We fit out flats and offices: light partition walls of hollow blocks, and panels screwed to stud frames. Crews are short, so we want a tracked construction robot with an arm that lifts, lays and screws beside one operator.

1. Volume: 20 machines a year.
2. Work: pick and lay blocks of 230 x 97 x 50 mm, about 0.25 kg each, hold studs 90 to 100 mm wide, and drive screws. Single items weigh up to 10 kg. Up to ten screws or blocks a minute.
3. Reach: lay from the floor to 1.5 m high, up to 1 m out from either side of the machine. Repeat a position within 1 mm.
4. The arm carries 60 kg, tool included. Our other tools fit ISO 9409-1-100-6-M8.
5. At least 60 blocks travel with the machine.
6. Site hoists and openings: carrier at most 1,150 mm wide, 3.4 m long with its blocks, 2.6 m high folded, and 2,200 kg.
7. Finished floors: at most 60 kPa mean pressure while driving. It must work level on floors up to 3° out in any direction. Ramps of 15% lie between buildings.
8. Supply: 400 V three-phase, 25 A outlets, 9 kW. It moves between stations without its cord for 45 minutes, at 1.8 km/h or more.
9. Indoor building dust. Loss of power or air must not drop the arm or a held item. People must reach a stop button from every side.
10. Our yard has a hoist, a lathe and hand tools. Tracks, wheels and motors must be changeable there.
11. Build cost: aim for 120,000 dollars or less.

---

**What the loads come to**

I carry two masses. The budget is 1,750 kg, and I use it for tipping. Counting steel hubs, axles and sliders in full gives about 1,920 kg (18.8 kN), and I use that for strength.

The worst arm case is 60 kg at full stretch. The worst running-gear case is the whole machine on one axle at 2 g. The worst track case is a stalled motor.

**Arm in front, cabinet behind**

The control cabinet is 724 mm wide and about 700 mm deep with its covers, and the arm's foot spans about 630 mm over its lugs. Side by side they need over 1,300 mm either way round, so the 1,150 mm limit rules that out. The arm stands at the front, near the blocks. The cabinet stands behind it on a plinth and balances it lengthwise.

**Tracks that spare the floor**

At 2,200 kg, 60 kPa needs 0.36 m² of footprint. Tracks 180 mm wide over 880 mm give 0.32 m², which is too little. I use 250 mm, for 0.44 m² and 43 kPa.

Turning on the spot asks most of the drives: 0.7 × 18.8 kN × 0.88 / (4 × 0.74) = 3.9 kN a track. Each motor gives 515 Nm / 0.115 m = 4.5 kN. A 15% ramp needs 2.8 kN from both together. At 3,000 rpm and 60:1 the machine runs at 2.2 km/h.

A stub axle would put 18.8 kN × 0.145 m = 2.7 kNm into a 12 mm side plate. One 50 mm axle through both sides therefore carries each pair of wheels. Its weakest place is the 35 mm bearing seat: 18.8 kN × 60 mm / 4,200 mm³ = 270 MPa, which calls for 42CrMo4.

The wheels' aluminium discs are bolted to steel hubs. With the outer discs off, a track slides on from the side together with its sprocket.

The magazine hangs ahead of the nose. A ramp rises 1.385 m × 0.15 = 0.21 m between the first wheels and its front edge, so it hangs 0.25 m clear; at 40 mm it would have to be unbolted for every ramp. Two posts hold it to the hull's front. Full, and at 2 g, it puts 265 Nm into each: 265 Nm / 2,450 mm³ = 108 MPa, or 183 Nm / 1,450 mm³ = 126 MPa at the lower screw's holes, and at most 265 Nm / 87 mm = 3.0 kN on the upper M8 screw. The parked arm hangs behind it, beside the body. Turned from there, its cup at 0.65 m would strike the magazine's frame, which stands 0.87 m high, so the controller first lifts the tool over it. The column of blocks on that side has seven layers and ends at 0.63 m, under the cup; ten would reach 0.78 m.

**Standing still on jacks**

Working on the tracks would leave the floor's slope in the arm. Four corner jacks lift and level the machine. Of their 300 mm stroke, 160 reaches the floor and 140 levels: 3.5° over the 2,284 mm diagonal.

Sideways, the jacks resist 1,750 × 9.81 × 0.425 = 7.3 kNm. The stretched arm with 60 kg makes about 3.1 kNm at rest. The controller holds it under 5 kNm, stops included. The worst jack then carries about 18.8/4 + 5 × √(1/1.70² + 1/4.24²) = 7.9 kN of its 10, if the weight sits centrally; the centre of mass has to be worked out before release.

**Six axes, three motor sizes**

The shoulder stands 1.20 m above the floor. The lower arm is 900 mm, and the wrist centre lies 976 mm from the elbow. With the tool plumb and its cup at 1.5 m, the wrist reaches about 1.15 m beyond the body's side.

Each joint has a bought servo and a cycloidal reducer with its own main bearings, chosen for low play. Three motor sizes serve six joints, which limits cost and spares.

- Waist: with the deck level there is no gravity load, so torque only sets acceleration. It has 1,200 Nm rated and 3,600 peak; the reducer is rated 1,960.
- Shoulder: 9.81 × (60·0.45 + 75·0.9 + 22·1.35 + 23·1.8 + 60·1.88) = 2,730 Nm at full stretch, from estimated link masses. It has 2,730 rated; the reducer is rated 3,720. With the payload at the wrist centre that leaves nothing over, so the links must be weighed before full stretch is released; a centre further out exceeds the rated torque.
- Elbow: about 880 Nm with the tool plumb, against 1,200 rated and 1,230 for the reducer.
- Forearm roll and bend: 208 and 200 Nm rated; the reducers are rated 265 and 245. A full 60 kg must have its centre within 340 mm of the bend axis.
- Flange: 110 Nm rated, 122 for the reducer. That allows 60 kg to sit 187 mm off its axis.

Spring brakes hold without power. The shoulder's gives 22 × 161 = 3,540 Nm.

**Iron below the elbow, aluminium beyond**

Foot, turning frame and lower arm are ductile iron. The links beyond are A356, because every kilogram there loads the shoulder. At twenty sets a year sand casting suits these hollow shapes; metal moulds would not pay. It asks for draft, blended corners and cores, and seats are machined afterwards.

The hull is laser-cut S355 and S235 plate with sawn cross tubes, welded. Axle holes are drilled in line and the arm's pads milled level after welding. One hull side serves both hands, turned half round. Body panels and cabinet walls are 2 to 3 mm sheet, cut and folded.

**One tool for three jobs**

At ten operations a minute there are six seconds for each, too few for changing tools. A screwdriver, a gripper and a suction cup share one beam, each on its own air slide. The tool weighs about 18 kg.

The jaws close on 84 to 124 mm. Their springs keep 200 N a side without air, and I expect 240 N of grip from the pads against 98 N of load. The 80 mm cup holds 300 N at -0.6 bar, and a check valve keeps its vacuum. Ten operations take at most 40 of the compressor's 50 l/min.

The adapter and beam are reamed together for their dowels, so they are replaced as a pair.

**Leads and hoses**

Motor leads rise through the hollow waist. Those of the outer four axes run on inside the lower arm and hang in a loop behind it before entering the elbow. Air and tool leads run outside in a wrap, with loops at the foot and under the forearm. These hoses hold the forearm and flange to ±180° and the elbow above -120°.

**Supply and stopping**

The cabinet takes the mains. Four 48 V batteries of 40 Ah drive the tracks and jacks. While driving, the 48 V loads together draw 168 A, so 160 Ah lasts 57 minutes.

Stop buttons sit on the decks, the magazine, the cabinet door and the pendant. A stop brakes the arm along its path before its torque is cut.

**Building and servicing it**

1. Weld the hull; fit axles, idlers, wheels, motors and tracks.
2. Fit jacks, batteries, controllers, magazine, panels and decks.
3. Fit plinth, cabinet and screw feeder.
4. Build the arm from the foot outward, then the tool.

The track tension screws are reached through a deck hatch. The elbow motor leaves through the housing's rear mouth.

**Check against the brief**

- Items up to 10 kg, studs: met by cup and jaws. Ten a minute: air met; arm cycle to be tested.
- Reach: met, about 1.15 m at 1.5 m high and √(1.88² - 0.38²) + 0.175 - 0.51 = 1.5 m at the floor. Repeating within 1 mm: to be tested.
- 60 kg: missed at full stretch if the load's centre lies beyond the wrist centre, and not shown with it at the wrist centre until the links are weighed; nearer in, met within the bend and flange limits above. The controller shortens the reach for such loads until the shoulder is within its rated 2,730 Nm; at the 1 m asked they hang 1 + 0.51 - 0.175 = 1.34 m from the shoulder, not 1.88 m, which takes 60 × 9.81 × 0.54 = 320 Nm off it. Tool face: met.
- Blocks: met, 76. The magazine takes 25 kg at most.
- Width: met for the carrier, 1,030 mm over screw heads. Parked sideways, the tool hangs outside that; driving through openings with the arm straight ahead is to be tested.
- Length 3,075 mm and folded height about 2,340 mm: met.
- Mass: about 1,920 kg at most by estimate; to be weighed.
- Floor pressure: met, 43 kPa driving. A loaded jack foot presses with about 1 MPa, so soft floors need boards.
- Levelling: met at 3°. The magazine's front edge stays off the floor over the jacks' whole range; hung at 40 mm, it would touch at about 3.4°.
- Ramps: clearance met with the magazine on. It hangs 0.25 m clear where a ramp has risen 0.21 m. Pull: met, 2.8 of 9 kN. Tipping isn't shown: the centre of mass, shifted by 0.15 of its height and by braking, must stay within 440 mm of the tracks' middle.
- Speed and battery time: met, 2.2 km/h and 57 minutes.
- 9 kW: met with the charger set to 1.5 kW. At its full 3 kW, transformer and charger would take it all, and the 24 V supply can add 0.5 kW. As set, they take 6 + 1.5 + 0.5 = 8 kW, which leaves 1 kW for losses but little for charging while the arm works; the real duty is to be tested. With the arm at rest, empty batteries take 7.7 kWh / 1.5 kW, about 5 hours.
- Dust: door gasket, filters and sealed cable entries; to be tested.
- Power or air loss: brakes, springs and check valves hold; to be tested. Stop buttons: met at the back and sides, where the rear deck's pair lies 0.24 m in from either edge. The front stays open: the magazine's pair faces the body, hidden behind its back panel, so its front needs a button of its own. A button at the deck's front edge serves when the magazine is off.
- Yard service: wheels and motors are held by screws and the tracks by their tension, but reaching the tension screws, over 200 mm beyond the hatch's edge, is to be tested.
- Cost: not costed, so 120,000 dollars is still unproven; the parts list must be priced. Sand castings, cut plate, shared hull parts and three motor sizes serve it.

design.py (build123d, millimetres) builds the pieces and their assembly, and ends with product, the parts list, where each made piece names the folder of its shop programs. Its other words: bodies: what moves as one, the first standing still; joins: how the copies of a body hold; joints: a tree, each at 0 in the pose drawn; stops: copies that meet at the end of a range; couples: gears, screws, belts and cables; followers: pushed along until they touch; rolls: how it runs on the floor; springs: their two ends; cables: drawn only; order: each copy with the way it comes from, and how far; show: about six seconds of the product at work; along: threaded on before the wire is fixed; pushed: stays until it is moved on; yearly: how many are made in a year; spec: the ratings, loads, sizes and flows of such a product; drives: what moves each axis; tools: tool points with their payload; tolerances: datums, sizes and fits that matter, by piece. Part 1 of 6:

FILE: design.py
import functools
import math
from bisect import bisect
from contextlib import contextmanager
from itertools import accumulate

from build123d import *


def grid(xs, ys):
    return [(x, y) for x in xs for y in ys]


def both(*values):
    return [side * v for v in values for side in (-1, 1)]


ADD, CUT = Mode.ADD, Mode.SUBTRACT
UP, DOWN, FRONT, REAR, NEAR, FAR = (0, 0, 1), (0, 0, -1), (-1, 0, 0), (1, 0, 0), (0, -1, 0), (0, 1, 0)
G_EIGHTH = 9.73  # ISO 228 G1/8
PITCH = {3: 0.5, 4: 0.7, 5: 0.8, 6: 1, 8: 1.25, 10: 1.5, 12: 1.75, 16: 2, G_EIGHTH: 0.907}  # ISO 261 coarse threads
CLEAR = {3: 3.4, 4: 4.5, 5: 5.5, 6: 6.6, 8: 9, 10: 11, 12: 13.5, 16: 17.5}  # ISO 273 medium holes
CAP_HEAD = {3: (5.5, 2.5), 4: (7, 3), 5: (8.5, 4), 6: (10, 5), 8: (13, 6), 10: (16, 8), 12: (18, 10), 16: (24, 14)}  # ISO 4762 head, key
BUTTON_HEAD = {4: (7.6, 2.2, 2.5), 5: (9.5, 2.75, 3), 6: (10.5, 3.3, 4), 8: (14, 4.4, 5)}  # ISO 7380 head, height, key
CLINCH = {5: (6.4, 8.7, 2), 6: (8.7, 11, 4)}  # self-clinching nuts: shank, body, height
WELD_NUT = {8: (14, 6.5), 10: (17, 8)}  # DIN 929: across flats, height
EARTH_STUD, CLIP_HIGH, MAINS_D = 16, 20, 16
SLIP, SNUG, TIGHT = 0.1, 0.02, 0.01  # play of a spigot, play of a ring or hub on its shaft, interference of a bearing's seat
LEAD = 0.8  # lead-in chamfer of seats and spigots

# Carrier. Its running gear is drawn for the near side and turned half round for the far side.
HULL_END, HULL_OUT, HULL_T, HULL_FLOOR, HULL_TOP, HULL_KNEE, HULL_CHIN, FLOOR_T = 1120, 225, 12, 100, 670, 790, 320, 6
HULL_IN = HULL_OUT - HULL_T
TUBE, TUBE_WALL, CROSS_X = 60, 5, (-1060, -945, -150, 200, 785, 1060)
ARM_PLATE_T, ARM_PAD_T, BULKHEAD_X = 30, 5, (-890, -395)  # the pads are milled level after welding
TRACK_Y, TRACK_WIDE, TRACK_BELT, TRACK_TREAD, TRACK_LINKS, TRACK_CORD, GUIDE_HIGH = -370, 250, 22, 18, 50, 9.6, 28
WHEEL_D, WHEEL_PITCH, WHEEL_WIDE, WHEEL_WEB, WHEEL_COUNT = 210, 220, 50, 28, 5
WHEEL_Z = TRACK_BELT + TRACK_TREAD + WHEEL_D / 2
WHEEL_X = [WHEEL_PITCH * (k - 2) for k in range(WHEEL_COUNT)]
SPROCKET_X, IDLER_X, END_Z, SPROCKET_TEETH, SPROCKET_T = 690, -713, 290, 10, 20
HUB_D, HUB_SEAT, HUB_BORE, HUB_HALF, COLLAR_HALF, HUB_CAP_PCD, DISC_PCD = 120, 92, 50, 75, 42, 82, 106
WHEEL_BEARING, BEARING_GAP, WHEEL_SEAL = (35, 72, 17), 43, (45, 72, 8)  # 6207-2RS, 15 kN at rest, behind a DIN 3760 lip seal
AXLE_FOOT, AXLE_ROOT, IDLER_SHANK, IDLER_SOCKET = 70, 1, 50, 60  # a stalled track pulls the idler with 22 kN: 310 MPa at the axle's shoulder
AXLE_D, AXLE_HALF, AXLE_THREAD = 50, 260, (10, 22)
KEEPER, KEEPER_T, KEEPER_BITE, KEEPER_SCREWS = (90, 34), 10, 4, grid(both(30), [40])  # axle holders after DIN 15058
ROLLER_AT = (WHEEL_PITCH / 2, END_Z + WHEEL_D / 2 - GUIDE_HIGH - HUB_D / 2)  # return roller
GEAR_FLANGE, GEAR_PCD, GEAR_SPIGOT, MOTOR_SIDE, SPROCKET_PCD, SPROCKET_BORE = 216, 188, 160, 130, 90, 50
RECOIL, STRETCH, SLIDER, TONGUE = 20, 12, (-170, 60, 100, 80), (90, 70)  # the slider's two ends, height and thickness
LINER_T, SHOE_T, SLIDE_PLAY = 3, 20, 0.6  # slider and shoe guide on the hull's side with acetal liners, 340 from end to end
SHIM_T, SHIMS = 0.5, 2  # none to four shims are fitted under the shoe, for 0.3 to 0.8 of play on the hull's side as welded and painted
SLIDER_NECK = HULL_T + 2 * LINER_T + SLIDE_PLAY
SPRING_Y, SPRING_D, SPRING_WIRE, SPRING_FITTED, SPRING_FREE = -169, 84, 16, 200, 231  # 8.2 kN as fitted, twice a track's pull in a turn
SPRING_X = IDLER_X + SLIDER[1]
TENSION_X, LUG_T = SPRING_X + SPRING_FITTED + 60, 20
JACK_X, JACK_Y, JACK_PLATE_Z, JACK_STROKE, JACK_BOTTOM, JACK_FOOT_Z, JACK_BOLTS = 1060, 425, 460, 300, 225, 160, 38  # 140 of the stroke are left for levelling, 3.8 degrees lengthwise
JACK_MOTOR, SWIVEL_BALL, SWIVEL_Z, SWIVEL_HIGH, SWIVEL_TILT = (60, 70, 175), 24, 16, 44, 15  # the motor's diameter, offset and depth behind the chin; the foot's ball
# Batteries and units hang on the hull's sides, over the mudguards and behind the skirts; two boxes and the air tank lie under the hatch
BATTERY_X, UNIT_X, BAY_Z, BAY, MUDGUARD_END, MUDGUARD_Z = 175, 480, 570, (190, 250), 620, 465
BAY_DEEP = {"Battery": 210, "Track controller": 90, "Charger": 100, "Carrier controller": 90, "Compressor": 150}
INNER_Z, INNER, INNER_DEEP, TANK, TANK_D = 490, (180, 110), {"Fuse box": 70, "Measuring unit": 50}, (270, 170), 160
TANK_HIGH = 220  # its feet straddle the middle axle
SIDE_WAY, SIDE_WAY_D, BATTERY_WAY, BATTERY_WAY_D = (690, 590), 76, (0, 620), 40
HATCH, HATCH_SCREWS = (-110, 120, 190), grid((-90, 95), both(205))
DRAINS, DRAIN_D = grid((-750, -300), both(150)), 20
EAR, EAR_T = 24, 4
# Body
HALF_WIDE, CORNER_X, PROW_X, DECK_T, FLARE = 512, 1140, 1215, 3, 30 / 258
FRAME_TOP = HULL_TOP + TUBE
DECK_Z = FRAME_TOP + DECK_T
PANEL_T, WALL_T, WALL_END, WALL_LOW, WALL_HEM, WALL_ARCH = 2, 5, 640, 450, 401, (-830, -786)  # the track slides out under the walls' arch
WALL_IN = HALF_WIDE - PANEL_T - WALL_T
NOSE_TOP, NOSE_LOW, NOSE_BACK, NOSE_SLIT, NOSE_TABS, NOSE_TAB = 697, 476, (-888, -785), (530, 640, 7), (-205, -285, -400), (20, 26)
CHIN_TOP, CHIN_SIDE, CHIN_CORNER, CHIN_FRONT = 445, [(-1100, 250), (-955, 250), (-910, 345), (-815, 362), (-780, 445)], (-1135, -400, 258), [(-300, 268), (-215, 300), (-150, 300), (-110, 340)]
SKIRT_TOP, SKIRT_LOW, SKIRT_SLOT = 845, (690, 372), (525, 466, 22)
NOSE_SCREWS, NOSE_FRONT_SCREWS, CHIN_SCREWS = [(-1105, 650), (-940, 650), (-895, 650), (-1120, 505), (-840, 505)], grid([-45], (505, 650)), [(-1040, 412), (-945, 412), (-850, 412)]
SKIRT_WALL_SCREWS, SKIRT_SCREW_X = [(-770, 685), (-690, 470)], [0, *both(350, 550)]
SKIRT_RAIL_SCREWS, BATTEN_Z, BATTEN = grid(SKIRT_SCREW_X, [685]), 585, (1140, 30)  # the lower row of screws holds a batten that stiffens the skirt
DECK_SEAMS, DECK_SCREW_Y = (-150, 785), both(440, 120)
# Block magazine on the nose
RACK_TUBE, RACK_WALL, RACK_FRONT, RACK_BACK, RACK_HALF, RACK_LOW, RACK_TOP, RACK_POST_Y = 30, 3, -1825, -1560, 420, 250, 870, 175
RACK_BOLT_Z, RACK_POST_TOP, BLOCK = (355, 415), 440, (230, 97, 50)
STOP_BOX, STOP_BOX_AT, STOP_BOX_SCREWS = (68, 50), grid(both(290), [770]), [(-24, -24), (24, 24)]  # a stop button behind each end of its back
# Screw feeder, aerial and tool setter on the front deck
FEEDER_AT, FEEDER_SIDE, FEEDER_HIGH, FEEDER_FEET, FEEDER_BASE = (-945, 372), 220, 258, 12, 15
FEEDER_WAY_D, FEEDER_WAY_AT, FEEDER_SLIT_Z = 30, grid((-60, 2), [40]), 48
AERIAL_AT, SETTER_AT, HOPPER_SCREWS = (-1160, 45), (-788, -450), grid(both(45), both(62))

# Plinth and control cabinet
PLINTH_FRONT, PLINTH_BACK, PLINTH_HALF, PLINTH_HIGH, PLINTH_FLANGE, PLINTH_T, PLINTH_BOLT_Y, PLINTH_LUG = 158, 820, 350, 160, 70, 5, 310, 50
CAB_Z = DECK_Z + PLINTH_HIGH
CAB_BACK, CAB_FRONT, CAB_HALF, CAB_TOP, CAB_T, DOOR_DEEP, CAB_RETURN = 355, 790, 362, 1835, 2, 22, 30
CAB_BOLTS = grid((410, 670), both(PLINTH_BOLT_Y))
COVER_HALF, COVER_LOW, BULGE_X, BULGE_TOP, GRILLE_X, GRILLE_LOW, COVER_TOP = 352, 915, 114, 1298, 197, 1370, 1523
TOP_BOX_LOW, TOP_BOX_TOP, COVER_LIP = 1565, 1803, 30
FAN, FAN_DEEP, FAN_HOLES = 120, 38, 105
TOP_FANS, WALL_FANS = [(190, 1670), (34, 1670)], grid((-220, 0, 220), [1433])
COVER_SCREW_Y = both(290)
FILTER_T, VENTS, VENT = 14, grid(both(90), [1180]), 126  # the fans blow in through filters, and the air leaves through two in the door
HINGE_Z, LOCK_AT, DOOR_CONTROLS = (1040, 1690), (-312, 1365), {"Stop button": (-230, 1640), "Main switch": (-230, 1740), "Mode switch": (-230, 1550), "Reset button": (-230, 1460)}
HINGE_AT, GASKET, GASKET_EDGE = (CAB_FRONT - 8, CAB_HALF + 7), (12, 20.4), 9  # the gasket is 28 high when free, and presses the lock's cam on the cabinet's lip; drawn squeezed
DOOR_CABLES = {"cord": (MAINS_D, 1760), "switched": (12, 1700), "stop": (5, 1620), "mode": (8, 1530), "reset": (5, 1460)}  # diameter, and height across the door
CLIP_Y, CLIP_X, CLIP_Z, CLIP_PITCH, DOOR_LOOP = 240, 710, 1400, 32, 190  # between ties on door and wall they hang in loops, one inside the other
MOUNT_T, MOUNT_HALF, MOUNT_Z = 6, 320, (960, 1360)
# Units in the cabinet: y, z, width, height, depth, ribs
CAB_UNITS = {"Drive unit": (110, 1170, 380, 300, 230, 12), "Mains filter": (-150, 1100, 90, 130, 90, 0), "Contactor": (-260, 1070, 80, 100, 110, 0)}
CAB_UPPER_UNITS = {"Main computer": (130, 1660, 340, 150, 260, 0), "Power supply": (-170, 1660, 180, 150, 120, 7)}
SIDE_PLATE, SIDE_UNITS = (520, 740, 1410, 1780), {"Branch breakers": (625, 1500, 170, 110, 80, 0), "Fuse module": (610, 1690, 140, 90, 70, 0)}  # inside the near wall, by x and z
TRANSFORMER, RESISTOR = (0, 1120, 420, 240, 200, 0), (-190, 1670, 200, 90, 80, 9)
SAFETY_BOARD, SAFETY_AT, BOARD_T, STANDOFF = (120, 210), (-255, 1260), 1.6, 10
SAFETY_PLUGS = {"supply": (-44, 90), "stop": (-27, 90), "reset": (-3, 90), "computer": (30, 90), "mode": (-31, 72), "pendant": (25, 72),
                "carrier": (-24, -78), "drive": (30, -78), "contactor 1": (-28, -94), "contactor 2": (28, -94)}
# The cables enter the cabinet through rubber that seals round each: its diameter and place
WALL_WAYS = {(-110, 1440): {"primary": (10, -8, -2), "secondary": (10, 8, -2), "Transformer cover": (4, 0, 11)},
             (-60, 1660): {"resistor": (7, -9, 0), "pendant": (9, 9, 0), "Top box": (4, 0, 11), "fan 1": (3, -4, -11), "fan 2": (3, 4, -11)}}
FLOOR_HOLE, FLOOR_WAYS = (610, 700, -170, 170), {"cord": (MAINS_D, 675, 105), "mains earth": (4, 680, 135), "hull earth": (4, 630, 135), "motors": (24, 670, 10), "resolvers": (8, 630, 45),
                                                 "carrier data": (6, 630, 75), "carrier stop": (10, 640, -60), "charger": (10, 640, -115)}
PENDANT_AT, PENDANT_WAY = (276, 90), (325, 320)  # its gland
INLET_AT, ISOLATOR_AT, DRESS_AT = (930, -150), (930, 150), (-770, 310)  # the batteries' switch
FRONT_STOP_AT, NOSE_STOP_AT, REAR_STOPS_AT, HORN_AT = (-795, 465), (-1127, 250), grid([880], both(270)), (980, 0)  # stop buttons and horn on the decks

ARM_X, ARM_Z = -550, HULL_TOP + ARM_PLATE_T + ARM_PAD_T
SHOULDER_X, SHOULDER_Z, LOWER_ARM, ELBOW_OFFSET, FOREARM, WRIST = 175, 495, 900, 175, 960, 135
RANGES = {"waist": (-180, 180), "shoulder": (-90, 150), "elbow": (-180, 75), "forearm": (-400, 400), "bend": (-125, 120), "twist": (-400, 400)}
POSE = {"waist": 67, "shoulder": -23, "elbow": 68, "forearm": 0, "bend": 45, "twist": -23}
# Servo motors: square, length, pilot, screw circle, screw, flange, shaft, shaft length
SERVO = {"large": (160, 245, 130, 185, 10, 18, 28, 55), "medium": (130, 180, 110, 145, 8, 14, 22, 55), "small": (60, 132, 50, 70, 5, 8, 14, 30)}
SERVO_PILOT, FLAT, SOCKET_HIGH = 3, 0.42, {"large": 16, "medium": 14, "small": 3}
PLUG_D, PLUG_LONG, PLUG_THREAD, PLUG_FLAT = 18, 27, (12, 6), 11  # a small servo's lead is plugged in once the motor is in its place
# Rings in a servo, as shares of its square and length: bore, outside, back, front
SERVO_RINGS = {"front bearing": (0, 0.45, 0.1, 0.02), "stator": (0.52, 0.88, 0.58, 0.12), "rear bearing": (0, 0.42, 0.65, 0.59), "brake": (0, 0.8, 0.82, 0.685), "resolver": (0, 0.6, 0.92, 0.85)}
# Cycloidal reducers, z toward the output from the back of the case's flange
#   case: flange, its thickness, screw circle, screws, screw, spigot, length behind; output: face, diameter, screw circle, screws, screw, pilot, bore; input's offset
CASE = {1: (356, 22, 330, 16, 12, 290, 70), 2: (300, 24, 272, 12, 12, 244, 70), 3: (236, 18, 214, 12, 10, 170, 30), 4: (230, 22, 206, 8, 8, 170, 34), 5: (136, 10, 122, 8, 6, 108, 2), 6: (112, 12, 100, 6, 5, 84, 4)}
OUTPUT = {1: (35, 250, 200, 8, 12, 80, 64), 2: (42, 220, 170, 15, 12, 80, 0), 3: (34, 150, 116, 8, 12, 60, 0), 4: (26, 140, 104, 8, 8, 56, 44), 5: (42, 92, 66, 8, 8, 30, 0), 6: (36, 70, 48, 6, 6, 24, 0)}
OFFSET = {1: 100, 4: 52}
PINION = {1: 34, 2: 42, 3: 34, 4: 22, 5: 12, 6: 22}
GEAR_HEAD = (42, 8)  # the teeth of the forearm's input gear, inside its reducer
GEAR_SEAL, GREASE_PLUG = {1: (42, 2), 4: (29, 1.5)}, 6  # O-rings round the offset input gears; each flange has a filling and a draining plug
MARK_D = 3.5  # two marks face each other across each joint in the calibration pose
GRIP = {1: 60, 5: 28}  # outputs with through screws: face to screw head
PILOT_HIGH, REDUCER_RINGS = 5, ("rear bearing", "front bearing", "seal")
SERVO_SEAL, REDUCER_SEAL = {"large": (146, 2.5), "medium": (120, 2.5), "small": (55.5, 1.5)}, {2: (252, 2.5), 3: (186, 2.5), 6: (90, 1.5)}  # O-rings that keep the grease in: diameter, cord
# Foot
FOOT_D, FOOT_TOP_D, FOOT_HIGH, FOOT_WALL = 424, 392, 170, 16
LUG_REACH, LUG_WIDE, LUG_HIGH, LUG_BOLT, LUG_DOWEL, LUG_SPAN, LUG_ANGLES = 335, 140, 36, 298, 252, 42, (0, 120, 240)
BOX_BACK, BOX_SIDES, BOX_HIGH, BOX_MOUTH, BOX_ROOM = -362, (-150, 140), 140, (-325, -230, -120, 20), (-340, -120, -128, 118)  # connector box behind the foot
MEMBRANE_T, MEMBRANE_FITTED = 1.5, 1.3
DOWEL_D, BRAKE_BOARD, BRAKE_PITCH, BRAKE_LAMP = 20, (80, 120), 16, (34, 42)
# Turning frame: height, back, front, right side, left side, fullness, parting
FRAME_Z, FRAME_PAD, FRAME_PARTING = FOOT_HIGH + OUTPUT[1][0], 250, -100
DRUM_D, DRUM_FACE, DRUM_BACK, FRAME_WALL = 344, -172, -45, 14
FRAME_BASE = [(z, x0, x1, y0, y1, 3, FRAME_PARTING) for z, x0, x1, y0, y1 in ((FRAME_Z, -184, 174, -166, 166), (235, -184, 174, -166, 166), (258, -182, 166, -162, 156))]
COLUMN = [(z, x0, x1, y0, y1, (2.6, 4), FRAME_PARTING) for z, x0, x1, y0, y1 in ((238, 14, 156, -150, 120), (275, 18, 180, -156, 70), (320, 24, 236, -160, 6), (380, 22, 299, -162, -54), (470, 30, 332, -162, -62))]
PAD_D, MOTOR_PAD, OIL_PLUGS, OIL_DRAIN, FRAME_HOLES = 180, 168, grid(both(106), [0]), (-156, 90, 247), grid([-50], both(128))
HARNESS_WAY, SLEEVE_LONG = 50, 26  # a rubber sleeve lines each way of the harness
DRUM_BOSS, PROBE = (70, 60, 680), (40, 26, 14)
STOP_PIN_AT, STOP_PIN_D, STOP_PIN_LONG, STOP_LUG_Z = (234, -70), 36, 78, 288
# The pin is solid and stands in a socket. It bears the drive's peak torque at 240 MPa; an overrun at full speed, 1.8 kJ, bends it by 35 degrees, and it is then replaced
STOP_SOCKET, STOP_LUG_HALF, STOP_SCREW_Z = 40, 34, 30
# The waist's stop is a lever on a tower behind the foot. The pin swings it aside against a dowel, so that a full turn is left
TOWER_R, TOWER_WIDE, TOWER_TOP, OVERRUN = (266, 356), 52, 212, 1
LEVER_PIVOT, LEVER_SLOT, LEVER_LONG, LEVER_NOSE, LEVER_T, PIVOT_LONG = 330, 38, 90, 22, 20, 40
LEVER_PLAY = 1.2  # under the pivot's head, for plate as rolled and painted
PIVOT_SEAT = PIVOT_LONG - LEVER_T - LEVER_PLAY
LEVER_CAP, LEVER_CAP_ROOT, STOP_DOWEL = 6, 66, 80  # a rubber cap on its nose cushions the pin
PIN_ORBIT, TOWER_ANGLE = math.hypot(*STOP_PIN_AT), math.degrees(math.atan2(STOP_PIN_AT[1], STOP_PIN_AT[0])) + RANGES["waist"][1]
PIN_AT_STOP = (LEVER_PIVOT - PIN_ORBIT * math.cos(math.radians(OVERRUN)), PIN_ORBIT * math.sin(math.radians(OVERRUN)))
LEVER_SWING = math.degrees(math.atan2(PIN_AT_STOP[1], PIN_AT_STOP[0]) + math.asin((LEVER_NOSE + 2 * LEVER_CAP + STOP_PIN_D) / 2 / math.hypot(*PIN_AT_STOP)))
# Dogs on the lower arm meet dampers on frame and elbow housing at the ends of the ranges
#   the dampers' radius and seat; the dog's face, its two radii, and its flanks in degrees from upright
DOGS, DOG_DEEP, DAMPER_D, DAMPER_HIGH = {2: (192, DRUM_FACE, -180, (172, 206), (-30, 13)), 3: (148, -112, -120, (128, 165), (165, 195))}, 46, 44, 34
# Lower arm: along it, back, front, outer side, inner side, fullness, parting
ARM_PARTING, ARM_WALL, HUB_FLOOR = -244, 9, 24
ARM_ROWS = [(x, y0, y1, z0, z1, 5, ARM_PARTING) for x, y0, y1, z0, z1 in (
    (-152, -152, 152, -326, -218), (20, -152, 152, -326, -218), (170, -122, 126, -320, -212), (330, -92, 100, -306, -196),
    (560, -76, 82, -284, -172), (760, -84, 86, -272, -156), (885, -108, 108, -270, -152), (1008, -108, 108, -270, -152))]
ARM_ENDS = dict(start=(152, "z"), end=(108, "z"))
HUBS = {2: (0, DRUM_FACE - OUTPUT[2][0], 226, -330, 200), 3: (LOWER_ARM, -150, 164, -274, 144)}  # place, inner face, pad, outer face, mouth
ARM_PORTS, TIE_SPAN = {230: -315, 730: -273}, 24  # place, outer face
LOW_PORT, HIGH_PORT = ARM_PORTS
CLAMP_PADS, CLAMP_SPAN, CLAMP_BORE, CLAMP_HIGH, WRAP_D = {400: -306, 620: -286}, 56, 66, 50, 58
BUFFER_AT, BUFFER_SIDE = (112, 295), 56
# Elbow housing: along the forearm, bottom, top, left side, right side, fullness, parting
ELBOW_BACK, ELBOW_FRONT, ELBOW_WALL, ELBOW_SEAT, ELBOW_BORE = -170, 215, 9, -106, 186
ELBOW_ROWS = [(x, z0, z1, -y1, -y0, n, 0) for x, z0, z1, y0, y1, n in (
    (ELBOW_BACK, -108, 268, -98, 176, 7), (-90, -136, 280, -102, 190, 7), (40, -138, 290, -103, 192, 7), (120, -92, 294, -105, 180, 6), (175, -10, 296, -113, 152, 4), (ELBOW_FRONT, 50, 297, -121, 126, 2.4))]
ELBOW_MOUTH, ELBOW_LID_DEEP = (-54, 132, -56, 230), 44
HARNESS_AT, SIDE_PAD = (-105, -70), (200, 194, -10, 70)  # the pad takes the user's equipment: diameter, face, middle
PAD_BOSS = (20, 12)  # the pad is cored out to the wall's thickness, but for a boss round each thread: diameter, depth
PAD_HOLES, BACK_HOLES, FRONT_HOLES = grid(both(35), [0, 70]), [(-65, 175), (20, 243)], [(0, -CASE[4][2] / 2), (CASE[4][2] / 2, 0)]  # the housing is bolted to the mill's plate by these
ELBOW_CAPS, CAP_HOLE = {(-65, 70, 279.5): (-0.09, 0.03, 1), (177, 10, 295.5): (-0.03, 0.08, 1)}, 20
PLATE3, PLATE3_DEEP, PLATE4 = 10, 38, 28
# Forearm and wrist
FOREARM_ROOT = ELBOW_FRONT + PLATE4 + OUTPUT[4][0]
WRIST_BACK, WRIST_FLANGE_D, WRIST_FLANGE_T, WRIST_PCD, WRIST_BORE = -272, 168, 14, 146, 90
FOREARM_END, FOREARM_WALL = FOREARM + WRIST_BACK, 8
FOREARM_SKIN = [(228, FOREARM_ROOT + 20), (200, 380, 300), (144, 540, 300), (124, FOREARM_END - 28), (124, FOREARM_END - WRIST_FLANGE_T)]
CHEEK_R, CHEEK_TAIL_R, CHEEK_OUT, CHEEK_IN, FORK_ROOT, BELT_SPAN = 92, 76, 80, 59, -138, 190
TILT_R, TILT_RIGHT, TILT_LEFT, TILT_FRONT, TILT_BACK, TILT_ROOM, PLATE6 = 86, -48, 55, 69, -80, 68, 14
BEND_DOWEL = (OUTPUT[5][2] / 2, 0)  # the reducer's pilot centres the tilt housing, and one dowel clocks it
TRUNNION, WAVE_HIGH = (60, 78, 10), 3  # thin section bearing in the left cheek; its outer ring floats on a wave washer
JUNCTION, JUNCTION_X, SOCKET_WAY = (50, 56, 20), -118, (16, 39)  # the wrist motors' leads are plugged in under the cable cover
LEAD_D, LEAD_BEND, GUIDE_D, GUIDE_T, GUIDE_SCREWS = 8, 24, 62, 10, grid([0], both(22))  # a guide on the trunnion holds the twist motor's lead
COIL_R, COIL_TURNS, COIL_PITCH = 53, 2, 8.5  # from there the lead lies in a coil, which breathes between R43 and R59 over the wrist's bend
PULLEY_D, BELT_WIDE, BELT_Y = 37, 15, -94  # HTD 5M, 24 teeth
COVER_DEEP, WRIST_CLAMP_X = 38, -170  # the cable cover carries a clamp for the hoses
FLANGE_D, FLANGE_PCD, FLANGE_RECESS = 125, 100, 63  # ISO 9409-1-100-6-M8

# Tool: z = 0 on the flange, x along its beam
ADAPTER_T, SPINE_T, LAP_D, LAP_LONG = 18, 15, 84, 52  # the frame laps a cheek of the adapter
LAP_SCREWS, LAP_DOWELS = grid(both(18), (-31, -57)), grid(both(32), [-44])  # the dowels' holes are reamed through both pieces, which then stay a pair
SPINE = [(-42, 0), (-42, -430, 20), (40, -490, 20), (175, -490, 20), (175, -380, 15), (452, -342, 15), (478, -410, 10), (530, -410, 6), (530, -190, 6), (175, -170, 30), (135, -50, 20), (42, -30, 20), (42, 0)]
# Guided cylinders: place along the beam, top, body length, width, thickness, rod span, rod, reach below the body, stroke drawn out, stroke
SLIDES = {"driver": (85, -130, 170, 96, 44, 62, 16, 180, 0, 100), "gripper": (350, -210, 135, 136, 44, 102, 18, 125, 80, 80), "cup": (496, -215, 210, 76, 52, 52, 14, 145, 125, 125)}
SLIDE_PLATE = 14
DRIVER_AT, DRIVER_D, DRIVER_TOP, DRIVER_TIP = (62, -92), 62, -12, -595
BIT_STROKE, BIT_PISTON, FEED_Z, FEED_ANGLE, FEED_LONG = 70, (22, -372, -360), -545, 30, 110  # the bit draws back behind the feed branch for each screw
GRIPPER_LONG, GRIPPER_HIGH, JAW_SPAN, JAW_STROKE, FINGER_LONG = 214, 44, 130, 20, 105
FINGER_SCREWS = [(22, 0), (33, 0)]
CUP_D, CUP_STEM, STEM_HEAD, STEM_FLAT, EJECTOR, BLOW_OFF_Z = 80, 70, (44, 22), 16, (16, 27, 26), 12  # the ejector's diameter, height and half length
HOLDING_VALVE, HOLDING_PORTS, JAW_PORT_X = (30, 20, 28), both(8), -93  # on each slide and on the gripper
TOOL_CLAMP_AT, TOOL_CLAMP_ANGLE, TOOL_BOX, TOOL_BOX_AT, CONDUIT_D = (120, -125), 45, (52, 60, 72), 150, 28  # hose clamp and junction box in line on the frame's back
VALVE_AT, VALVE_Y, VALVE_SIZE, VALVE_X = (10, 205), -114, (280, 72, 34), [33 * k for k in range(-3, 4)]  # on the elbow housing's right side
BRACKET_T, BRACKET_BEND, BRACKET_ARM, ELBOW_CLAMP_AT, ELBOW_CLAMP_ANGLE = 4, 160, (-130, -45, 186), (-90, 141), 40  # a plate under the valves carries the hoses' clamp
LID_FITTING_AT, LID_FITTING = (40, -100), (20, 40, 24, 44)  # an elbow for the valve lead's conduit: thread, diameter, height, reach


# ---- Features
def level(z):
    return Plane.XY.offset(z)


def under(z):
    return Plane((0, 0, z), (1, 0, 0), DOWN)


def facing(way, origin=(0, 0, 0), x=None):
    return Plane(origin, x or ((0, 1, 0) if way[0] else (1, 0, 0)), way)


def right(y, x=0, z=0):
    return facing(NEAR, (x, y, z))


def left(y, x=0, z=0):
    return facing(FAR, (x, y, z))


def ahead(x, z=0):
    return facing(REAR, (x, 0, z))


def behind(x, z=0):
    return facing(FRONT, (x, 0, z))


def ring(pcd, count, start=0, at=(0, 0)):
    turns = [math.radians(start + 360 * k / count) for k in range(count)]
    return [(at[0] + pcd / 2 * math.cos(a), at[1] + pcd / 2 * math.sin(a)) for a in turns]


def shifted(points, x, y):
    return [(p[0] + x, p[1] + y, *p[2:]) for p in points]


def oblong(x0, x1, y0, y1, r=0):
    return [(x0, y0, r), (x1, y0, r), (x1, y1, r), (x0, y1, r)]


def outline(points):
    """A face through corners (x, y) or (x, y, radius)."""
    if isinstance(points, Face):
        return points
    if sum(a[0] * b[1] - a[1] * b[0] for a, b in zip(points, [*points[1:], points[0]])) < 0:
        points = points[::-1]
    corners, edges, ends = [Vector(*p[:2]) for p in points], [], []
    for k, (p, here) in enumerate(zip(points, corners)):
        a, b = (corners[k - 1] - here).normalized(), (corners[(k + 1) % len(corners)] - here).normalized()
        r, half = p[2] if len(p) > 2 else 0, math.radians(a.get_angle(b)) / 2
        back = r / math.tan(half) if r else 0
        ends.append((here + a * back, here + (a + b).normalized() * (r / math.sin(half) - r) if r else None, here + b * back))
    for (first, middle, last), after in zip(ends, [*ends[1:], ends[0]]):
        if middle is not None:
            edges.append(Edge.make_three_point_arc(first, middle, last))
        if (after[0] - last).length > 1e-6:
            edges.append(Edge.make_line(last, after[0]))
    return Face(Wire(edges))


def wrapped(circles):
    """The face inside a band laid anticlockwise round circles (x, y, radius)."""
    normals, edges = [], []
    for a, b in zip(circles, [*circles[1:], circles[0]]):
        normals.append(math.atan2(b[1] - a[1], b[0] - a[0]) - math.acos((a[2] - b[2]) / math.dist(a[:2], b[:2])))
    on = lambda c, t: (c[0] + c[2] * math.cos(t), c[1] + c[2] * math.sin(t))
    for k, c in enumerate(circles):
        sweep = (normals[k] - normals[k - 1]) % math.tau
        edges.append(Edge.make_three_point_arc(on(c, normals[k - 1]), on(c, normals[k - 1] + sweep / 2), on(c, normals[k])))
        edges.append(Edge.make_line(on(c, normals[k]), on(circles[(k + 1) % len(circles)], normals[k])))
    return Face(Wire(edges))


def pattern(solid, on, at, mode):
    add([solid.moved(on.location * Pos(*p)) for p in at], mode=mode)


def slab(shape, z0, z1, on=Plane.XY, at=((0, 0),), mode=ADD):
    """Extrudes an outline from z0 to z1."""
    pattern(Solid.extrude(outline(shape).moved(Pos(0, 0, z0)), (0, 0, z1 - z0)), on, at, mode)


def block(x0, x1, y0, y1, z0, z1, r=0, on=Plane.XY, at=((0, 0),), mode=ADD):
    slab(oblong(x0, x1, y0, y1, r), z0, z1, on, at, mode)


def disc(d, z0, z1, on=Plane.XY, at=((0, 0),), mode=ADD):
    pattern(Solid.make_cylinder(d / 2, abs(z1 - z0), level(min(z0, z1))), on, at, mode)


def turned(profile, on=Plane.XY, at=((0, 0),), mode=ADD):
    """Revolves corners (diameter, z) or (diameter, z, radius) about z."""
    face = outline([(p[0] / 2, *p[1:]) for p in profile]).moved(Plane.XZ.location)
    pattern(Solid.revolve(face, 360, Axis.Z), on, at, mode)


def drafted(sections, on=Plane.XY, at=((0, 0),), mode=ADD):
    """A ruled loft through (z, outline)."""
    pattern(Solid.make_loft([outline(s).moved(Pos(0, 0, z)).outer_wire() for z, s in sections], ruled=True), on, at, mode)


def drill(d, at, depth, on=Plane.XY):
    """Plain holes, from the plane inward."""
    disc(d, -depth, 0, on, at, CUT)


def seat(d, depth, on=Plane.XY, at=((0, 0),)):
    """A bore with a lead-in, from the plane inward."""
    turned([(0, 0), (d + 2 * LEAD, 0), (d, -LEAD), (d, -depth), (0, -depth)], on, at, CUT)


def tap(m, at, depth, on=Plane.XY, drilled=0):
    """Blind threads, drilled three pitches deeper, or on to this depth."""
    core, end = round(m - PITCH[m] + 0.01, 1), drilled or depth + 3 * PITCH[m]
    turned([(0, 0), (m, 0), (m, -depth), (core, -depth), (core, -end), (0, -end - 0.3 * core)], on, at, CUT)


def mark(on):
    """A calibration mark, drilled into the face."""
    turned([(0, 3), (MARK_D, 3), (MARK_D, -3), (0, -3 - 0.3 * MARK_D)], on, mode=CUT)


def outward(d, z, angle=0):
    """Faces outward from the side of a round piece."""
    return Plane(Rot(0, 0, angle) * ahead(d / 2, z).location)


def inside_corners(shape):
    """The edges where two faces meet in a hollow: a casting is blended there."""
    sides = {}
    for face in shape.faces():
        for edge in face.edges():
            sides.setdefault(edge, []).append(face.normal_at(edge @ 0.5))
    return ShapeList(edge for edge, n in sides.items() if len(n) == 2 and n[0].get_angle(n[1]) > 20 and shape.is_inside(edge @ 0.5 + (n[0] - n[1]).normalized() * 0.3))


def fold(on, a, b, angle, t, r):
    """Bends the sheet that lies on this plane along its edge a to b, which has the sheet on its left. A positive angle folds toward +z.
    Gives the flange's plane: x from b to a, y away from the bend."""
    p, q = on.from_local_coords(a), on.from_local_coords(b)
    along = (p - q).normalized()
    strip = Face(Wire.make_polygon([p, q, q + on.z_dir * t, p + on.z_dir * t]))
    axis = Axis(q + on.z_dir * (t + r if angle > 0 else -r), along * math.copysign(1, angle))
    add(Solid.revolve(strip, abs(angle), axis))
    way = Axis((0, 0, 0), axis.direction)
    return Plane(axis.position + (q - axis.position).rotate(way, abs(angle)), along, on.z_dir.rotate(way, abs(angle)))


def folded(faces, t, r):
    """A sheet under flat faces, given by their outside corners, anticlockwise; neighbours share an edge, which is bent at radius r."""
    faces = [[Vector(p) for p in face] for face in faces]
    normals = [sum((a.cross(b) for a, b in zip(f, [*f[1:], f[0]])), Vector()).normalized() for f in faces]
    flats, bends = [list(f) for f in faces], []
    for k, (first, second) in enumerate(zip(faces, faces[1:])):
        i = next(i for i in range(len(first)) if first[i - 1] in second and first[i] in second)
        p, q, m, n = first[i - 1], first[i], normals[k], normals[k + 1]
        along, angle = (q - p).normalized(), m.get_angle(n)
        outward = m.cross(n).dot(along) > 0
        back = (r + t * outward) * math.tan(math.radians(angle / 2))
        u, v = m.cross(along) * back, along.cross(n) * back
        flats[k][i - 1], flats[k][i], flats[k + 1][second.index(p)], flats[k + 1][second.index(q)] = p + u, q + u, p + v, q + v
        strip = Face(Wire.make_polygon([p + u, q + u, q + u - m * t, p + u - m * t]))
        bends.append(Solid.revolve(strip, angle, Axis(p + u + m * (-r - t if outward else r), m.cross(n))))
    add([*(Solid.extrude(Face(Wire.make_polygon(f)), n * -t) for f, n in zip(flats, normals)), *bends])


def strip(profile, z0, z1, t, r, on=Plane.XY):
    """A sheet bent to a profile, which runs along its outside with the sheet on the left."""
    folded([[on.from_local_coords(p) for p in ((*a, z0), (*b, z0), (*b, z1), (*a, z1))] for a, b in zip(profile, profile[1:])], t, r)


def tray(x0, x1, y0, y1, t, rim):
    """A sheet on z = 0 with four rims folded up, to these outside sizes."""
    corners = [p[:2] for p in oblong(x0 + 2 * t, x1 - 2 * t, y0 + 2 * t, y1 - 2 * t)]
    slab(corners, 0, t)
    for a, b in zip(corners, [*corners[1:], corners[0]]):
        block(0, math.dist(a, b), 0, rim - 2 * t, 0, t, on=fold(Plane.XY, a, b, 90, t, t))


def box_tube(w, h, wall, length):
    """Along z."""
    block(-w / 2, w / 2, -h / 2, h / 2, 0, length, 1.5 * wall)
    block(wall - w / 2, w / 2 - wall, wall - h / 2, h / 2 - wall, 0, length, 0.5 * wall, mode=CUT)


def female(m, at, depth, on=Plane.XY):
    """The entries for a bought unit's tapped holes."""
    return [{"male": False, "d": m, "pitch": PITCH[m], "from": tuple(on.from_local_coords((*p, 0))), "to": tuple(on.from_local_coords((*p, -depth)))} for p in at]


# ---- Standard parts
def hexagon(across):
    return ring(across / math.cos(math.pi / 6), 6)


def make_cap_screw(m, length):
    head, key = CAP_HEAD[m]
    with BuildPart() as screw:
        turned([(0, -length), (m - 1.2, -length), (m, 0.6 - length), (m, 0), (head, 0), (head, 0.9 * m), (head - 0.2 * m, m), (0, m)])
        slab(hexagon(key), 0.45 * m, m, mode=CUT)
    return screw.part


def make_button_screw(m, length):
    head, high, key = BUTTON_HEAD[m]
    with BuildPart() as screw:
        turned([(0, -length), (m - 1.2, -length), (m, 0.6 - length), (m, 0), (head, 0), (head, 0.15 * high), (0.85 * head, 0.6 * high), (1.25 * key, high), (0, high)])
        slab(hexagon(key), 0.4 * high, high, mode=CUT)
    return screw.part


def make_tension_screw():
    """ISO 4017 M16 x 100."""
    with BuildPart() as screw:
        slab(hexagon(24), 0, 10)
        turned([(0, 0), (24, 0), (29, 1.9), (29, 8.1), (24, 10), (0, 10)], mode=Mode.INTERSECT)
        turned([(0, -100), (14.8, -100), (16, -99.4), (16, 0), (0, 0)])
    return screw.part


def make_set_screw(m, length):
    """ISO 4026."""
    with BuildPart() as screw:
        turned([(0, -length), (m - 1, -length), (m, 0.5 - length), (m, 0), (0, 0)])
        slab(hexagon(m / 2), -0.39 * length, 0, mode=CUT)
    return screw.part


def make_shoulder_screw():
    """ISO 7379, 20 x 40, M16."""
    with BuildPart() as screw:
        turned([(0, -PIVOT_LONG - 22), (14.8, -PIVOT_LONG - 22), (16, -PIVOT_LONG - 21.4), (16, -PIVOT_LONG), (DOWEL_D - SNUG, -PIVOT_LONG), (DOWEL_D - SNUG, 0), (30, 0), (30, 13), (28, 14), (0, 14)])
        slab(hexagon(10), 6, 14, mode=CUT)
    return screw.part


def make_weld_nut(m):
    across, high = WELD_NUT[m]
    with BuildPart() as nut:
        slab(hexagon(across), 0, high)
        drill(m, [(0, 0)], high, level(high))
    return nut.part


def make_earth_stud():
    """With its ring terminal, lock washer and nut."""
    with BuildPart() as stud:
        turned([(0, 0), (20, 0), (20, 2), (12, 2), (12, 6), (6, 6), (6, EARTH_STUD), (0, EARTH_STUD)])
        slab(hexagon(10), 6, 11)
    return stud.part


def make_cable_clip(d):
    """A cable tie on its mount; the cable runs along x."""
    with BuildPart() as clip:
        block(*both(14), *both(14), 0, 3, 2)
        block(*both(3), *both(2), 3, CLIP_HIGH)
        disc(d + 3, -3, 3, ahead(0, CLIP_HIGH))
        disc(d, -3, 3, ahead(0, CLIP_HIGH), mode=CUT)
    return clip.part


def groove(d, cord, on=Plane.XY):
    """For an O-ring that the mating face squeezes by a fifth."""
    turned([(d - 1.3 * cord, 0), (d + 1.3 * cord, 0), (d + 1.3 * cord, -0.8 * cord), (d - 1.3 * cord, -0.8 * cord)], on, mode=CUT)


def make_o_ring(d, cord, on=Plane.XY):
    with BuildPart() as seal:
        with Locations(on.offset(-0.3 * cord)):
            Torus(d / 2, cord / 2)
    return seal.part


def make_clinch_nut(m):
    shank, d, high = CLINCH[m]
    with BuildPart() as nut:
        turned([(m, -0.9), (shank, -0.9), (shank, 0), (d, 0), (d, high), (m, high)])
    return nut.part


def make_cable_bush(hole, panel, ways=None):
    """A flange on the panel's face at z = 0, and a lip that snaps in behind it. With ways (diameter, x, y) it is closed, and seals round each cable."""
    bore = hole - 8 if ways is None else 0
    with BuildPart() as bush:
        turned([(bore, -panel - 4), (hole - 2, -panel - 4), (hole + 1.2, -panel - 1), (hole + 1.2, -panel), (hole, -panel), (hole, 0), (hole + 8, 0), (hole + 8, 2.2, 0.9), (bore, 2.2)])
        for d, *at in ways or ():
            disc(d, -panel - 4, 2.2, at=[at], mode=CUT)
    return bush.part


def make_cable_sleeve():
    with BuildPart() as sleeve:
        turned([(HARNESS_WAY - 8, 0, 3), (HARNESS_WAY, 0), (HARNESS_WAY, SLEEVE_LONG), (HARNESS_WAY - 8, SLEEVE_LONG, 3)])
    return sleeve.part


def make_hole_cap():
    with BuildPart() as cap:
        turned([(0, -8), (CAP_HOLE - 2, -8), (CAP_HOLE, -6), (CAP_HOLE, 0), (36, 0), (36, 4, 3), (0, 5)])
    return cap.part


def make_gland():
    with BuildPart() as gland:
        turned([(0, -8), (16, -8), (16, 0), (15.2, 0), (15.2, 5.5), (21.2, 5.5), (21.2, 19), (15.2, 25), (0, 25)])
        slab(hexagon(19), 0, 3.5)
        disc(9, -8, 25, mode=CUT)
    return gland.part


def make_mains_gland():
    with BuildPart() as gland:
        turned([(0, -10), (25, -10), (25, 0), (24, 0), (24, 8), (32, 8), (32, 24), (23, 32), (0, 32)])
        slab(hexagon(30), 0, 5)
        disc(MAINS_D, -10, 32, mode=CUT)
    return gland.part


def make_nut():
    """ISO 4032 M16."""
    with BuildPart() as nut:
        slab(hexagon(24), 0, 14.8)
        turned([(16, 0), (24, 0), (29, 1.9), (29, 12.9), (24, 14.8), (16, 14.8)], mode=Mode.INTERSECT)
    return nut.part


def make_bearing_ring(bore, outside, width, inner):
    """The balls are drawn as a rib on the inner ring, which runs in the outer ring's groove"""
    race, corner, low, high = bore + 0.32 * (outside - bore), 0.065 * width, 0.3 * width, 0.7 * width
    with BuildPart() as bearing:
        if inner:
            turned([(bore, 0, corner), (race, 0), (race, low), (race + 4, low), (race + 4, high), (race, high), (race, width), (bore, width, corner)])
        else:
            turned([(race + 0.1, 0.3), (outside - 6, 0.3), (outside - 6, 0), (outside, 0), (outside, width), (outside - 6, width), (outside - 6, width - 0.3), (race + 0.1, width - 0.3)])
            disc(race + 4.1, low - 0.05, high + 0.05, mode=CUT)
    return bearing.part


# ---- Lofts for the cast links
def section(x, y0, y1, z0, z1, n, mid, slope, side):
    """The outline across X at x: y0 to y1 wide at height mid, z0 to z1 high. n: 2 an ellipse, 3 full, 6 nearly square; (above, below) if they differ. Both halves lean in from mid by slope, the draft."""
    y, half, edges = (y0 + y1) / 2, (y1 - y0) / 2, []
    for high, power in zip((z1 - mid, z0 - mid), n if isinstance(n, tuple) else (n, n)):
        if abs(high) < 1e-6:
            edges.append(Edge.make_line((x, y1, mid), (x, y0, mid)))
            continue
        lean = min(slope * abs(high), 0.6 * half)
        turns = [k * math.pi / 400 for k in range(401)]
        rise = [abs(math.sin(t)) ** (2 / power) if 0 < k < 400 else 0 for k, t in enumerate(turns)]
        fine = [Vector(x, y + (half - lean * r) * math.copysign(abs(math.cos(t)) ** (2 / power), math.cos(t)), mid + high * r) for t, r in zip(turns, rise)]
        run = [0, *accumulate((b - a).length for a, b in zip(fine, fine[1:]))]
        spots = [(bisect(run, s := run[-1] * k / 12) - 1, s) for k in range(1, 12)]
        points = [fine[0], *(fine[i] + (fine[i + 1] - fine[i]) * ((s - run[i]) / (run[i + 1] - run[i])) for i, s in spots), fine[-1]]
        ways = [Vector(0, -lean, way * high).normalized() * (run[-1] / 12) for way in (1, -1)]
        edges.append(Edge.make_spline(points, ways, parameters=list(range(13)), scale=False))
    return Wire([edges[side < 0], Edge.make_line((x, y0, mid), (x, y1, mid))] if side else edges)


def rounded(s, depth, how):
    """Rows that close the end s over depth: a "dome", a barrel about "y" or "z" (which narrows at its tip, for draft), or "flat" with an edge of that radius."""
    x, y0, y1, z0, z1, n, mid = s
    y, out = (y0 + y1) / 2, []
    for f in (0.12, 0.2, 0.3, 0.4, 0.5, 0.6, 0.7, 0.8, 0.87, 0.93, 0.97, 0.99, 1):
        fy, fz = {"dome": (f, f), "y": (1, f), "z": (f, 1 - (1 - f) ** 4 * 1.3), "flat": (1, 1)}[how]
        edge = abs(depth) * (1 - f) * (how == "flat")
        out.append((x + depth * (1 - math.sqrt(1 - f * f)), y + (y0 - y) * fy + edge, y + (y1 - y) * fy - edge, mid + (z0 - mid) * fz + edge, mid + (z1 - mid) * fz - edge, n, mid))
    return out


def even(rows):
    """Rows at even steps, on curves that pass through the given ones and never overshoot them: a loft through uneven sections bulges."""
    flat = [(*r[:5], *(r[5] if isinstance(r[5], tuple) else (r[5], r[5])), r[6]) for r in rows]
    steps = [math.hypot(b[0] - a[0], max(abs(v - u) for u, v in zip(a[1:5], b[1:5]))) for a, b in zip(flat, flat[1:])]
    rates = [[(v - u) / h for u, v in zip(a, b)] for a, b, h in zip(flat, flat[1:], steps)]
    slopes = [rates[0], *([2 * p * q / (p + q) if p * q > 0 else 0 for p, q in zip(a, b)] for a, b in zip(rates, rates[1:])), rates[-1]]
    out, count = [], min(max(round(sum(steps) / 15), 20), 40)
    for i in range(count):
        s, k = i * sum(steps) / (count - 1), 0
        while k < len(steps) - 1 and s > steps[k]:
            s, k = s - steps[k], k + 1
        t, h = s / steps[k], steps[k]
        r = [(1 + 2 * t) * (1 - t) ** 2 * a + t * (1 - t) ** 2 * h * p + t * t * (3 - 2 * t) * b + t * t * (t - 1) * h * q for a, b, p, q in zip(flat[k], flat[k + 1], slopes[k], slopes[k + 1])]
        out.append((*r[:5], (r[5], r[6]), r[7]))
    return out

def laid(rows, wall, start, end, past):
    rows = [(*r[:5], r[5] if len(r) > 5 else 2.5, r[6] if len(r) > 6 else (r[3] + r[4]) / 2) for r in rows]
    if wall:
        slope = lambda k, i: (rows[min(k + 1, len(rows) - 1)][i] - rows[max(k - 1, 0)][i]) / (rows[min(k + 1, len(rows) - 1)][0] - rows[max(k - 1, 0)][0])
        rows = [(r[0], *(r[i] + wall * math.hypot(1, slope(k, i)) * (1 if i % 2 else -1) for i in range(1, 5)), *r[5:]) for k, r in enumerate(rows)]
    for way, how in ((1, start), (-1, end)):
        first, rest = (rows[0], rows[1:]) if way > 0 else (rows[-1], rows[-2::-1])
        first = (first[0] + way * (wall if how else -past * bool(wall)), *first[1:])
        rows = ((rounded(first, way * max(how[0] - wall, 1), how[1]) if how else [first]) + rest)[::way]
    return even(rows)


def body(rows, wall=0.0, start=None, end=None, side=0, past=1.0, draft=1.5, at=Plane.XY):
    """A smooth solid along X through rows (x, y0, y1, z0, z1, n, mid); n and mid may be left off; mid = z0 (a flat bottom) is for solid bodies with square or dome ends only.
    start, end: (depth, "dome", "y", "z" or "flat") closes that end inside the first or last x, round or with an edge radius, and the next row lies further in than depth; None cuts it square and leaves it open.
    With wall: the room inside, which runs past an open end. side: 1 or -1 gives only what lies above or below mid; a room then reaches 1 past it, so that a half shell is the one less the other. at: where X, Y and Z lie."""
    rows = [(*r[:6], r[6] - side * bool(wall)) for r in laid(rows, wall, start, end, past)]
    near = [(rows[max(k - 1, 0)], rows[min(k + 1, len(rows) - 1)]) for k in range(len(rows))]
    steep = [min(math.hypot(1, max(abs(b[1] - a[1]), abs(b[2] - a[2])) / (b[0] - a[0])), 4) for a, b in near]
    return Solid.make_loft([at * section(*r, math.tan(math.radians(draft)) * s, side) for r, s in zip(rows, steep)])


# ---- Hull
def ear_holes(w, h):
    """Of a cased unit w by h, whose ears stand out along its y."""
    return grid(both(w / 2 - 25), both(h / 2 + EAR / 2))


def hull_profile():
    return [(-HULL_END, HULL_TOP), (-HULL_END, HULL_CHIN), (-HULL_KNEE, HULL_FLOOR + 10), (0, HULL_FLOOR + 10)]


def make_hull_side(axle_hole=AXLE_D):
    """Seen from outside."""
    half = [(-HULL_END - 10, HULL_TOP), (-HULL_END - 10, HULL_CHIN - 5, 30), (-HULL_KNEE - 3, HULL_FLOOR, 60)]
    top = level(HULL_T)
    with BuildPart() as side:
        slab([*half, *[(-p[0], *p[1:]) for p in half[::-1]]], 0, HULL_T)
        drill(axle_hole, grid(WHEEL_X, [WHEEL_Z]), HULL_T, top)  # drilled in line after welding
        drill(8, [p for x in WHEEL_X for p in shifted(KEEPER_SCREWS, x, WHEEL_Z)], HULL_T, top)
        drill(CLEAR[16], [ROLLER_AT], HULL_T, top)
        drill(GEAR_SPIGOT + 0.4, [(SPROCKET_X, END_Z)], HULL_T, top)
        drill(10, ring(GEAR_PCD, 6, 0, (SPROCKET_X, END_Z)), HULL_T, top)
        block(-TONGUE[0] / 2 - STRETCH, TONGUE[0] / 2 + RECOIL, *both(TONGUE[1] / 2 + 0.3), 0, HULL_T, 3, at=[(IDLER_X, END_Z)], mode=CUT)
        drill(6, [(x + v, BAY_Z + u) for x in both(BATTERY_X, UNIT_X) for u, v in ear_holes(*BAY)] + shifted(ear_holes(*INNER), 0, INNER_Z), HULL_T, top)
        drill(SIDE_WAY_D, grid(both(SIDE_WAY[0]), SIDE_WAY[1:]), HULL_T, top)
        drill(BATTERY_WAY_D, [BATTERY_WAY], HULL_T, top)
    return side.part


def make_hull_floor():
    with BuildPart() as floor:
        strip(hull_profile(), -HULL_IN, HULL_IN, FLOOR_T, 8, Plane.XZ)
        drill(CLEAR[8], grid(both(RACK_POST_Y), [-z for z in RACK_BOLT_Z]), FLOOR_T, behind(-HULL_END))
        drill(24, [(0, -600)], FLOOR_T, behind(-HULL_END))
        drill(DRAIN_D, DRAINS, FLOOR_T, level(HULL_FLOOR + 10 + FLOOR_T))
        drill(6, [(v, u) for u, v in ear_holes(*TANK) if v < 0], FLOOR_T, level(HULL_FLOOR + 10 + FLOOR_T))
    return floor.part


def make_bulkhead():
    with BuildPart() as rib:
        slab([(-HULL_IN, 0), (-HULL_IN, -230), (40 - HULL_IN, -230), (-110, -150, 40), (110, -150, 40), (HULL_IN - 40, -230), (HULL_IN, -230), (HULL_IN, 0)], 0, HULL_T)
    return rib.part


def make_mudguard():
    """For the near side."""
    with BuildPart() as guard:
        strip([(-HULL_OUT, MUDGUARD_Z), (-WALL_IN, MUDGUARD_Z), (-WALL_IN, MUDGUARD_Z - 24)], -MUDGUARD_END, MUDGUARD_END, 3, 3, ahead(0))
    return guard.part


def make_arm_plate():
    """In the foot's coordinates, z = 0 under the pads."""
    with BuildPart() as plate:
        slab([(345, -235, 20), (345, 235, 20), (-60, 325, 40), (-240, 325, 40), (-240, -325, 40), (-60, -325, 40)], -ARM_PLATE_T, 0)
        drill(300, [(0, 0)], ARM_PLATE_T)
        drill(16, foot_bolts(), ARM_PLATE_T)
        drill(DOWEL_D, foot_dowels(), ARM_PLATE_T)
    return plate.part


def make_arm_pad(thick=ARM_PAD_T):
    """Under a lug of the foot."""
    with BuildPart() as pad:
        block(226, LUG_REACH - 4, *both(LUG_WIDE / 2 - 4), 0, thick, 16)
        drill(CLEAR[16], grid([LUG_BOLT], both(LUG_SPAN)), thick, level(thick))
        drill(DOWEL_D + 2, grid([LUG_DOWEL], both(LUG_SPAN)), thick, level(thick))
    return pad.part


def make_cross_tube():
    """Along z; its +y face carries the deck."""
    with BuildPart() as tube:
        box_tube(TUBE, TUBE, TUBE_WALL, 2 * WALL_IN)
        drill(5, [(x, -WALL_IN - y) for x in both(13) for y in DECK_SCREW_Y], TUBE_WALL, left(TUBE / 2))
    return tube.part


def make_plinth_lug():
    with BuildPart() as lug:
        block(*both(PLINTH_LUG / 2), *both(30), 0, HULL_T)
        drill(10, [(0, 0)], HULL_T, level(HULL_T))
    return lug.part


def make_jack_plate():
    with BuildPart() as plate:
        block(-62, 62, JACK_Y - WALL_IN, JACK_Y - HULL_OUT, 0, HULL_T)
        drill(74, [(0, 0)], HULL_T, level(HULL_T))
        drill(10, grid(both(JACK_BOLTS), both(JACK_BOLTS)), HULL_T, level(HULL_T))
    return plate.part


def make_jack_gusset():
    with BuildPart() as gusset:
        slab([(0, 0), (140, 0), (140, HULL_TOP - JACK_PLATE_Z - HULL_T), (0, HULL_TOP - JACK_PLATE_Z - HULL_T)], 0, HULL_T)
        drill(60, [(70, 120)], HULL_T, level(HULL_T))
    return gusset.part


def make_tension_lug():
    with BuildPart() as lug:
        slab([(-45, 0), (45, 0), (25, 70, 12), (-25, 70, 12)], 0, LUG_T)
        drill(16, [(0, HULL_IN + SPRING_Y)], LUG_T, level(LUG_T))
    return lug.part


# ---- Running gear; z is outward from the middle of the track
def track_wheels(more):
    r = WHEEL_D / 2 + more
    return [(SPROCKET_X, END_Z, r), (IDLER_X, END_Z, r), (WHEEL_X[0], WHEEL_Z, r), (WHEEL_X[-1], WHEEL_Z, r)]


def track_links(phase):
    """A place for each pitch, from the top of the sprocket on: x along the cords, y outward."""
    wheels, legs = track_wheels(TRACK_CORD), []
    for a, b, c in zip(wheels, [*wheels[1:], *wheels[:1]], [*wheels[2:], *wheels[:2]]):
        way, onward = math.atan2(b[1] - a[1], b[0] - a[0]), math.atan2(c[1] - b[1], c[0] - b[0])
        legs += [(math.dist(a[:2], b[:2]), a, way, True), (a[2] * ((onward - way) % math.tau), b, way, False)]
    for k in range(TRACK_LINKS):
        s = (k + phase) * sum(leg[0] for leg in legs) / TRACK_LINKS
        for length, (x, y, r), way, straight in legs:
            if s <= length:
                yield Pos(x, y) * Rot(0, 0, math.degrees(way + (0 if straight else s / r)) + 180) * Pos(-s * straight, r - TRACK_CORD)
                break
            s -= length


def make_track():
    half, top = TRACK_WIDE / 2, TRACK_BELT + TRACK_TREAD
    links, between = list(track_links(0)), list(track_links(0.5))
    tread = Solid.extrude(outline([(-19, TRACK_BELT - 4), (19, TRACK_BELT - 4), (12, top), (-12, top)]), (0, 0, half - 18))
    guide = Solid.extrude(outline([(-15, 3), (15, 3), (7, -GUIDE_HIGH), (-7, -GUIDE_HIGH)]), (0, 0, 22))
    window = Solid.make_box(40, 36, 26, Plane((-20, -8, -13)))
    with BuildPart() as track:
        slab(wrapped(track_wheels(TRACK_BELT)), -half, half)
        slab(wrapped(track_wheels(0)), -half, half, mode=CUT)
        add([window.moved(link) for link in links], mode=CUT)
        add([tread.moved(link * Pos(0, 0, 18)) for link in links] + [tread.moved(link * Pos(0, 0, -half)) for link in between] + [guide.moved(link * Pos(0, 0, z)) for link in between for z in (-37, 15)])
        split(bisect_by=Plane.ZX, keep=Keep.TOP)
    return track.part


def make_sprocket():
    r, half = WHEEL_D / 2, SPROCKET_T / 2
    tooth = outline([(-15, r - 8), (15, r - 8), (8, r + 20, 4), (-8, r + 20, 4)])
    with BuildPart() as sprocket:
        disc(WHEEL_D, -half, half)
        add([Solid.extrude(tooth.moved(Rot(0, 0, 360 * k / SPROCKET_TEETH) * Pos(0, 0, -half)), (0, 0, SPROCKET_T)) for k in range(SPROCKET_TEETH)])
        drill(SPROCKET_BORE + 0.4, [(0, 0)], SPROCKET_T, level(half))
        drill(CLEAR[12], ring(SPROCKET_PCD, 6), SPROCKET_T, level(half))
        drill(26, ring(154, 5, 18), SPROCKET_T, level(half))
    return sprocket.part


HULL_FACE = TRACK_Y + HULL_OUT  # the hull's outer face, from the middle of the track


def make_gear_motor_case():
    with BuildPart() as case:
        turned([(0, -90), (GEAR_SPIGOT, -90), (GEAR_SPIGOT, 0), (GEAR_FLANGE, 0), (GEAR_FLANGE, 14), (128, 14), (112, 100), (0, 100)], level(HULL_FACE))
        block(*both(MOTOR_SIDE / 2), *both(MOTOR_SIDE / 2), -290, -90, 32, level(HULL_FACE))
        disc(116, -330, -290, level(HULL_FACE))
        drill(CLEAR[10], ring(GEAR_PCD, 6), 14, level(HULL_FACE + 14))
        turned([(0, -70), (130.2, -70), (130.2, -19.9), (70.1, -19.9), (70.1, 100), (0, 100)], level(HULL_FACE), mode=CUT)
    return case.part


def make_gear_motor_output():
    face = -SPROCKET_T / 2
    with BuildPart() as output:
        turned([(0, HULL_FACE - 69.9), (130, HULL_FACE - 69.9), (130, HULL_FACE - 20), (70, HULL_FACE - 20), (70, face - 28), (120, face - 28), (120, face), (SPROCKET_BORE, face), (SPROCKET_BORE, face + 12), (0, face + 12)])
        drill(12, ring(SPROCKET_PCD, 6), 24, level(face))
    return output.part


def axle_end():
    """From the tip inward, z from the middle of the hull. It ends 0.3 short of the outer bearing's face, so that its screw clamps both inner rings and their spacer."""
    d, land, outer = WHEEL_BEARING[0] - SNUG, WHEEL_SEAL[0], BEARING_GAP + WHEEL_BEARING[2]
    tip, shoulder = outer - 0.3 - TRACK_Y, -outer - TRACK_Y
    return [(d - 2 * LEAD, tip), (d, tip - LEAD), (d, shoulder, AXLE_ROOT), (land - 1.5, shoulder), (land, shoulder - 2), (land, AXLE_HALF + 10), (AXLE_D - SLIP, AXLE_HALF)]


def keeper_slot():
    return HULL_OUT - 0.4, HULL_OUT + KEEPER_T + 0.4


def make_axle():
    """The keepers' slots lie on top, where bending presses the steel."""
    end = axle_end()
    tip = end[0][1]
    with BuildPart() as axle:
        turned([(0, tip), *end, *[(d, -z, *r) for d, z, *r in end[::-1]], (0, -tip)])
        for face, side in ((level(tip), 1), (under(-tip), -1)):
            tap(AXLE_THREAD[0], [(0, 0)], AXLE_THREAD[1], face)
            block(*both(AXLE_D / 2), AXLE_D / 2 - KEEPER_BITE, AXLE_D, *sorted(side * z for z in keeper_slot()), mode=CUT)
    return axle.part
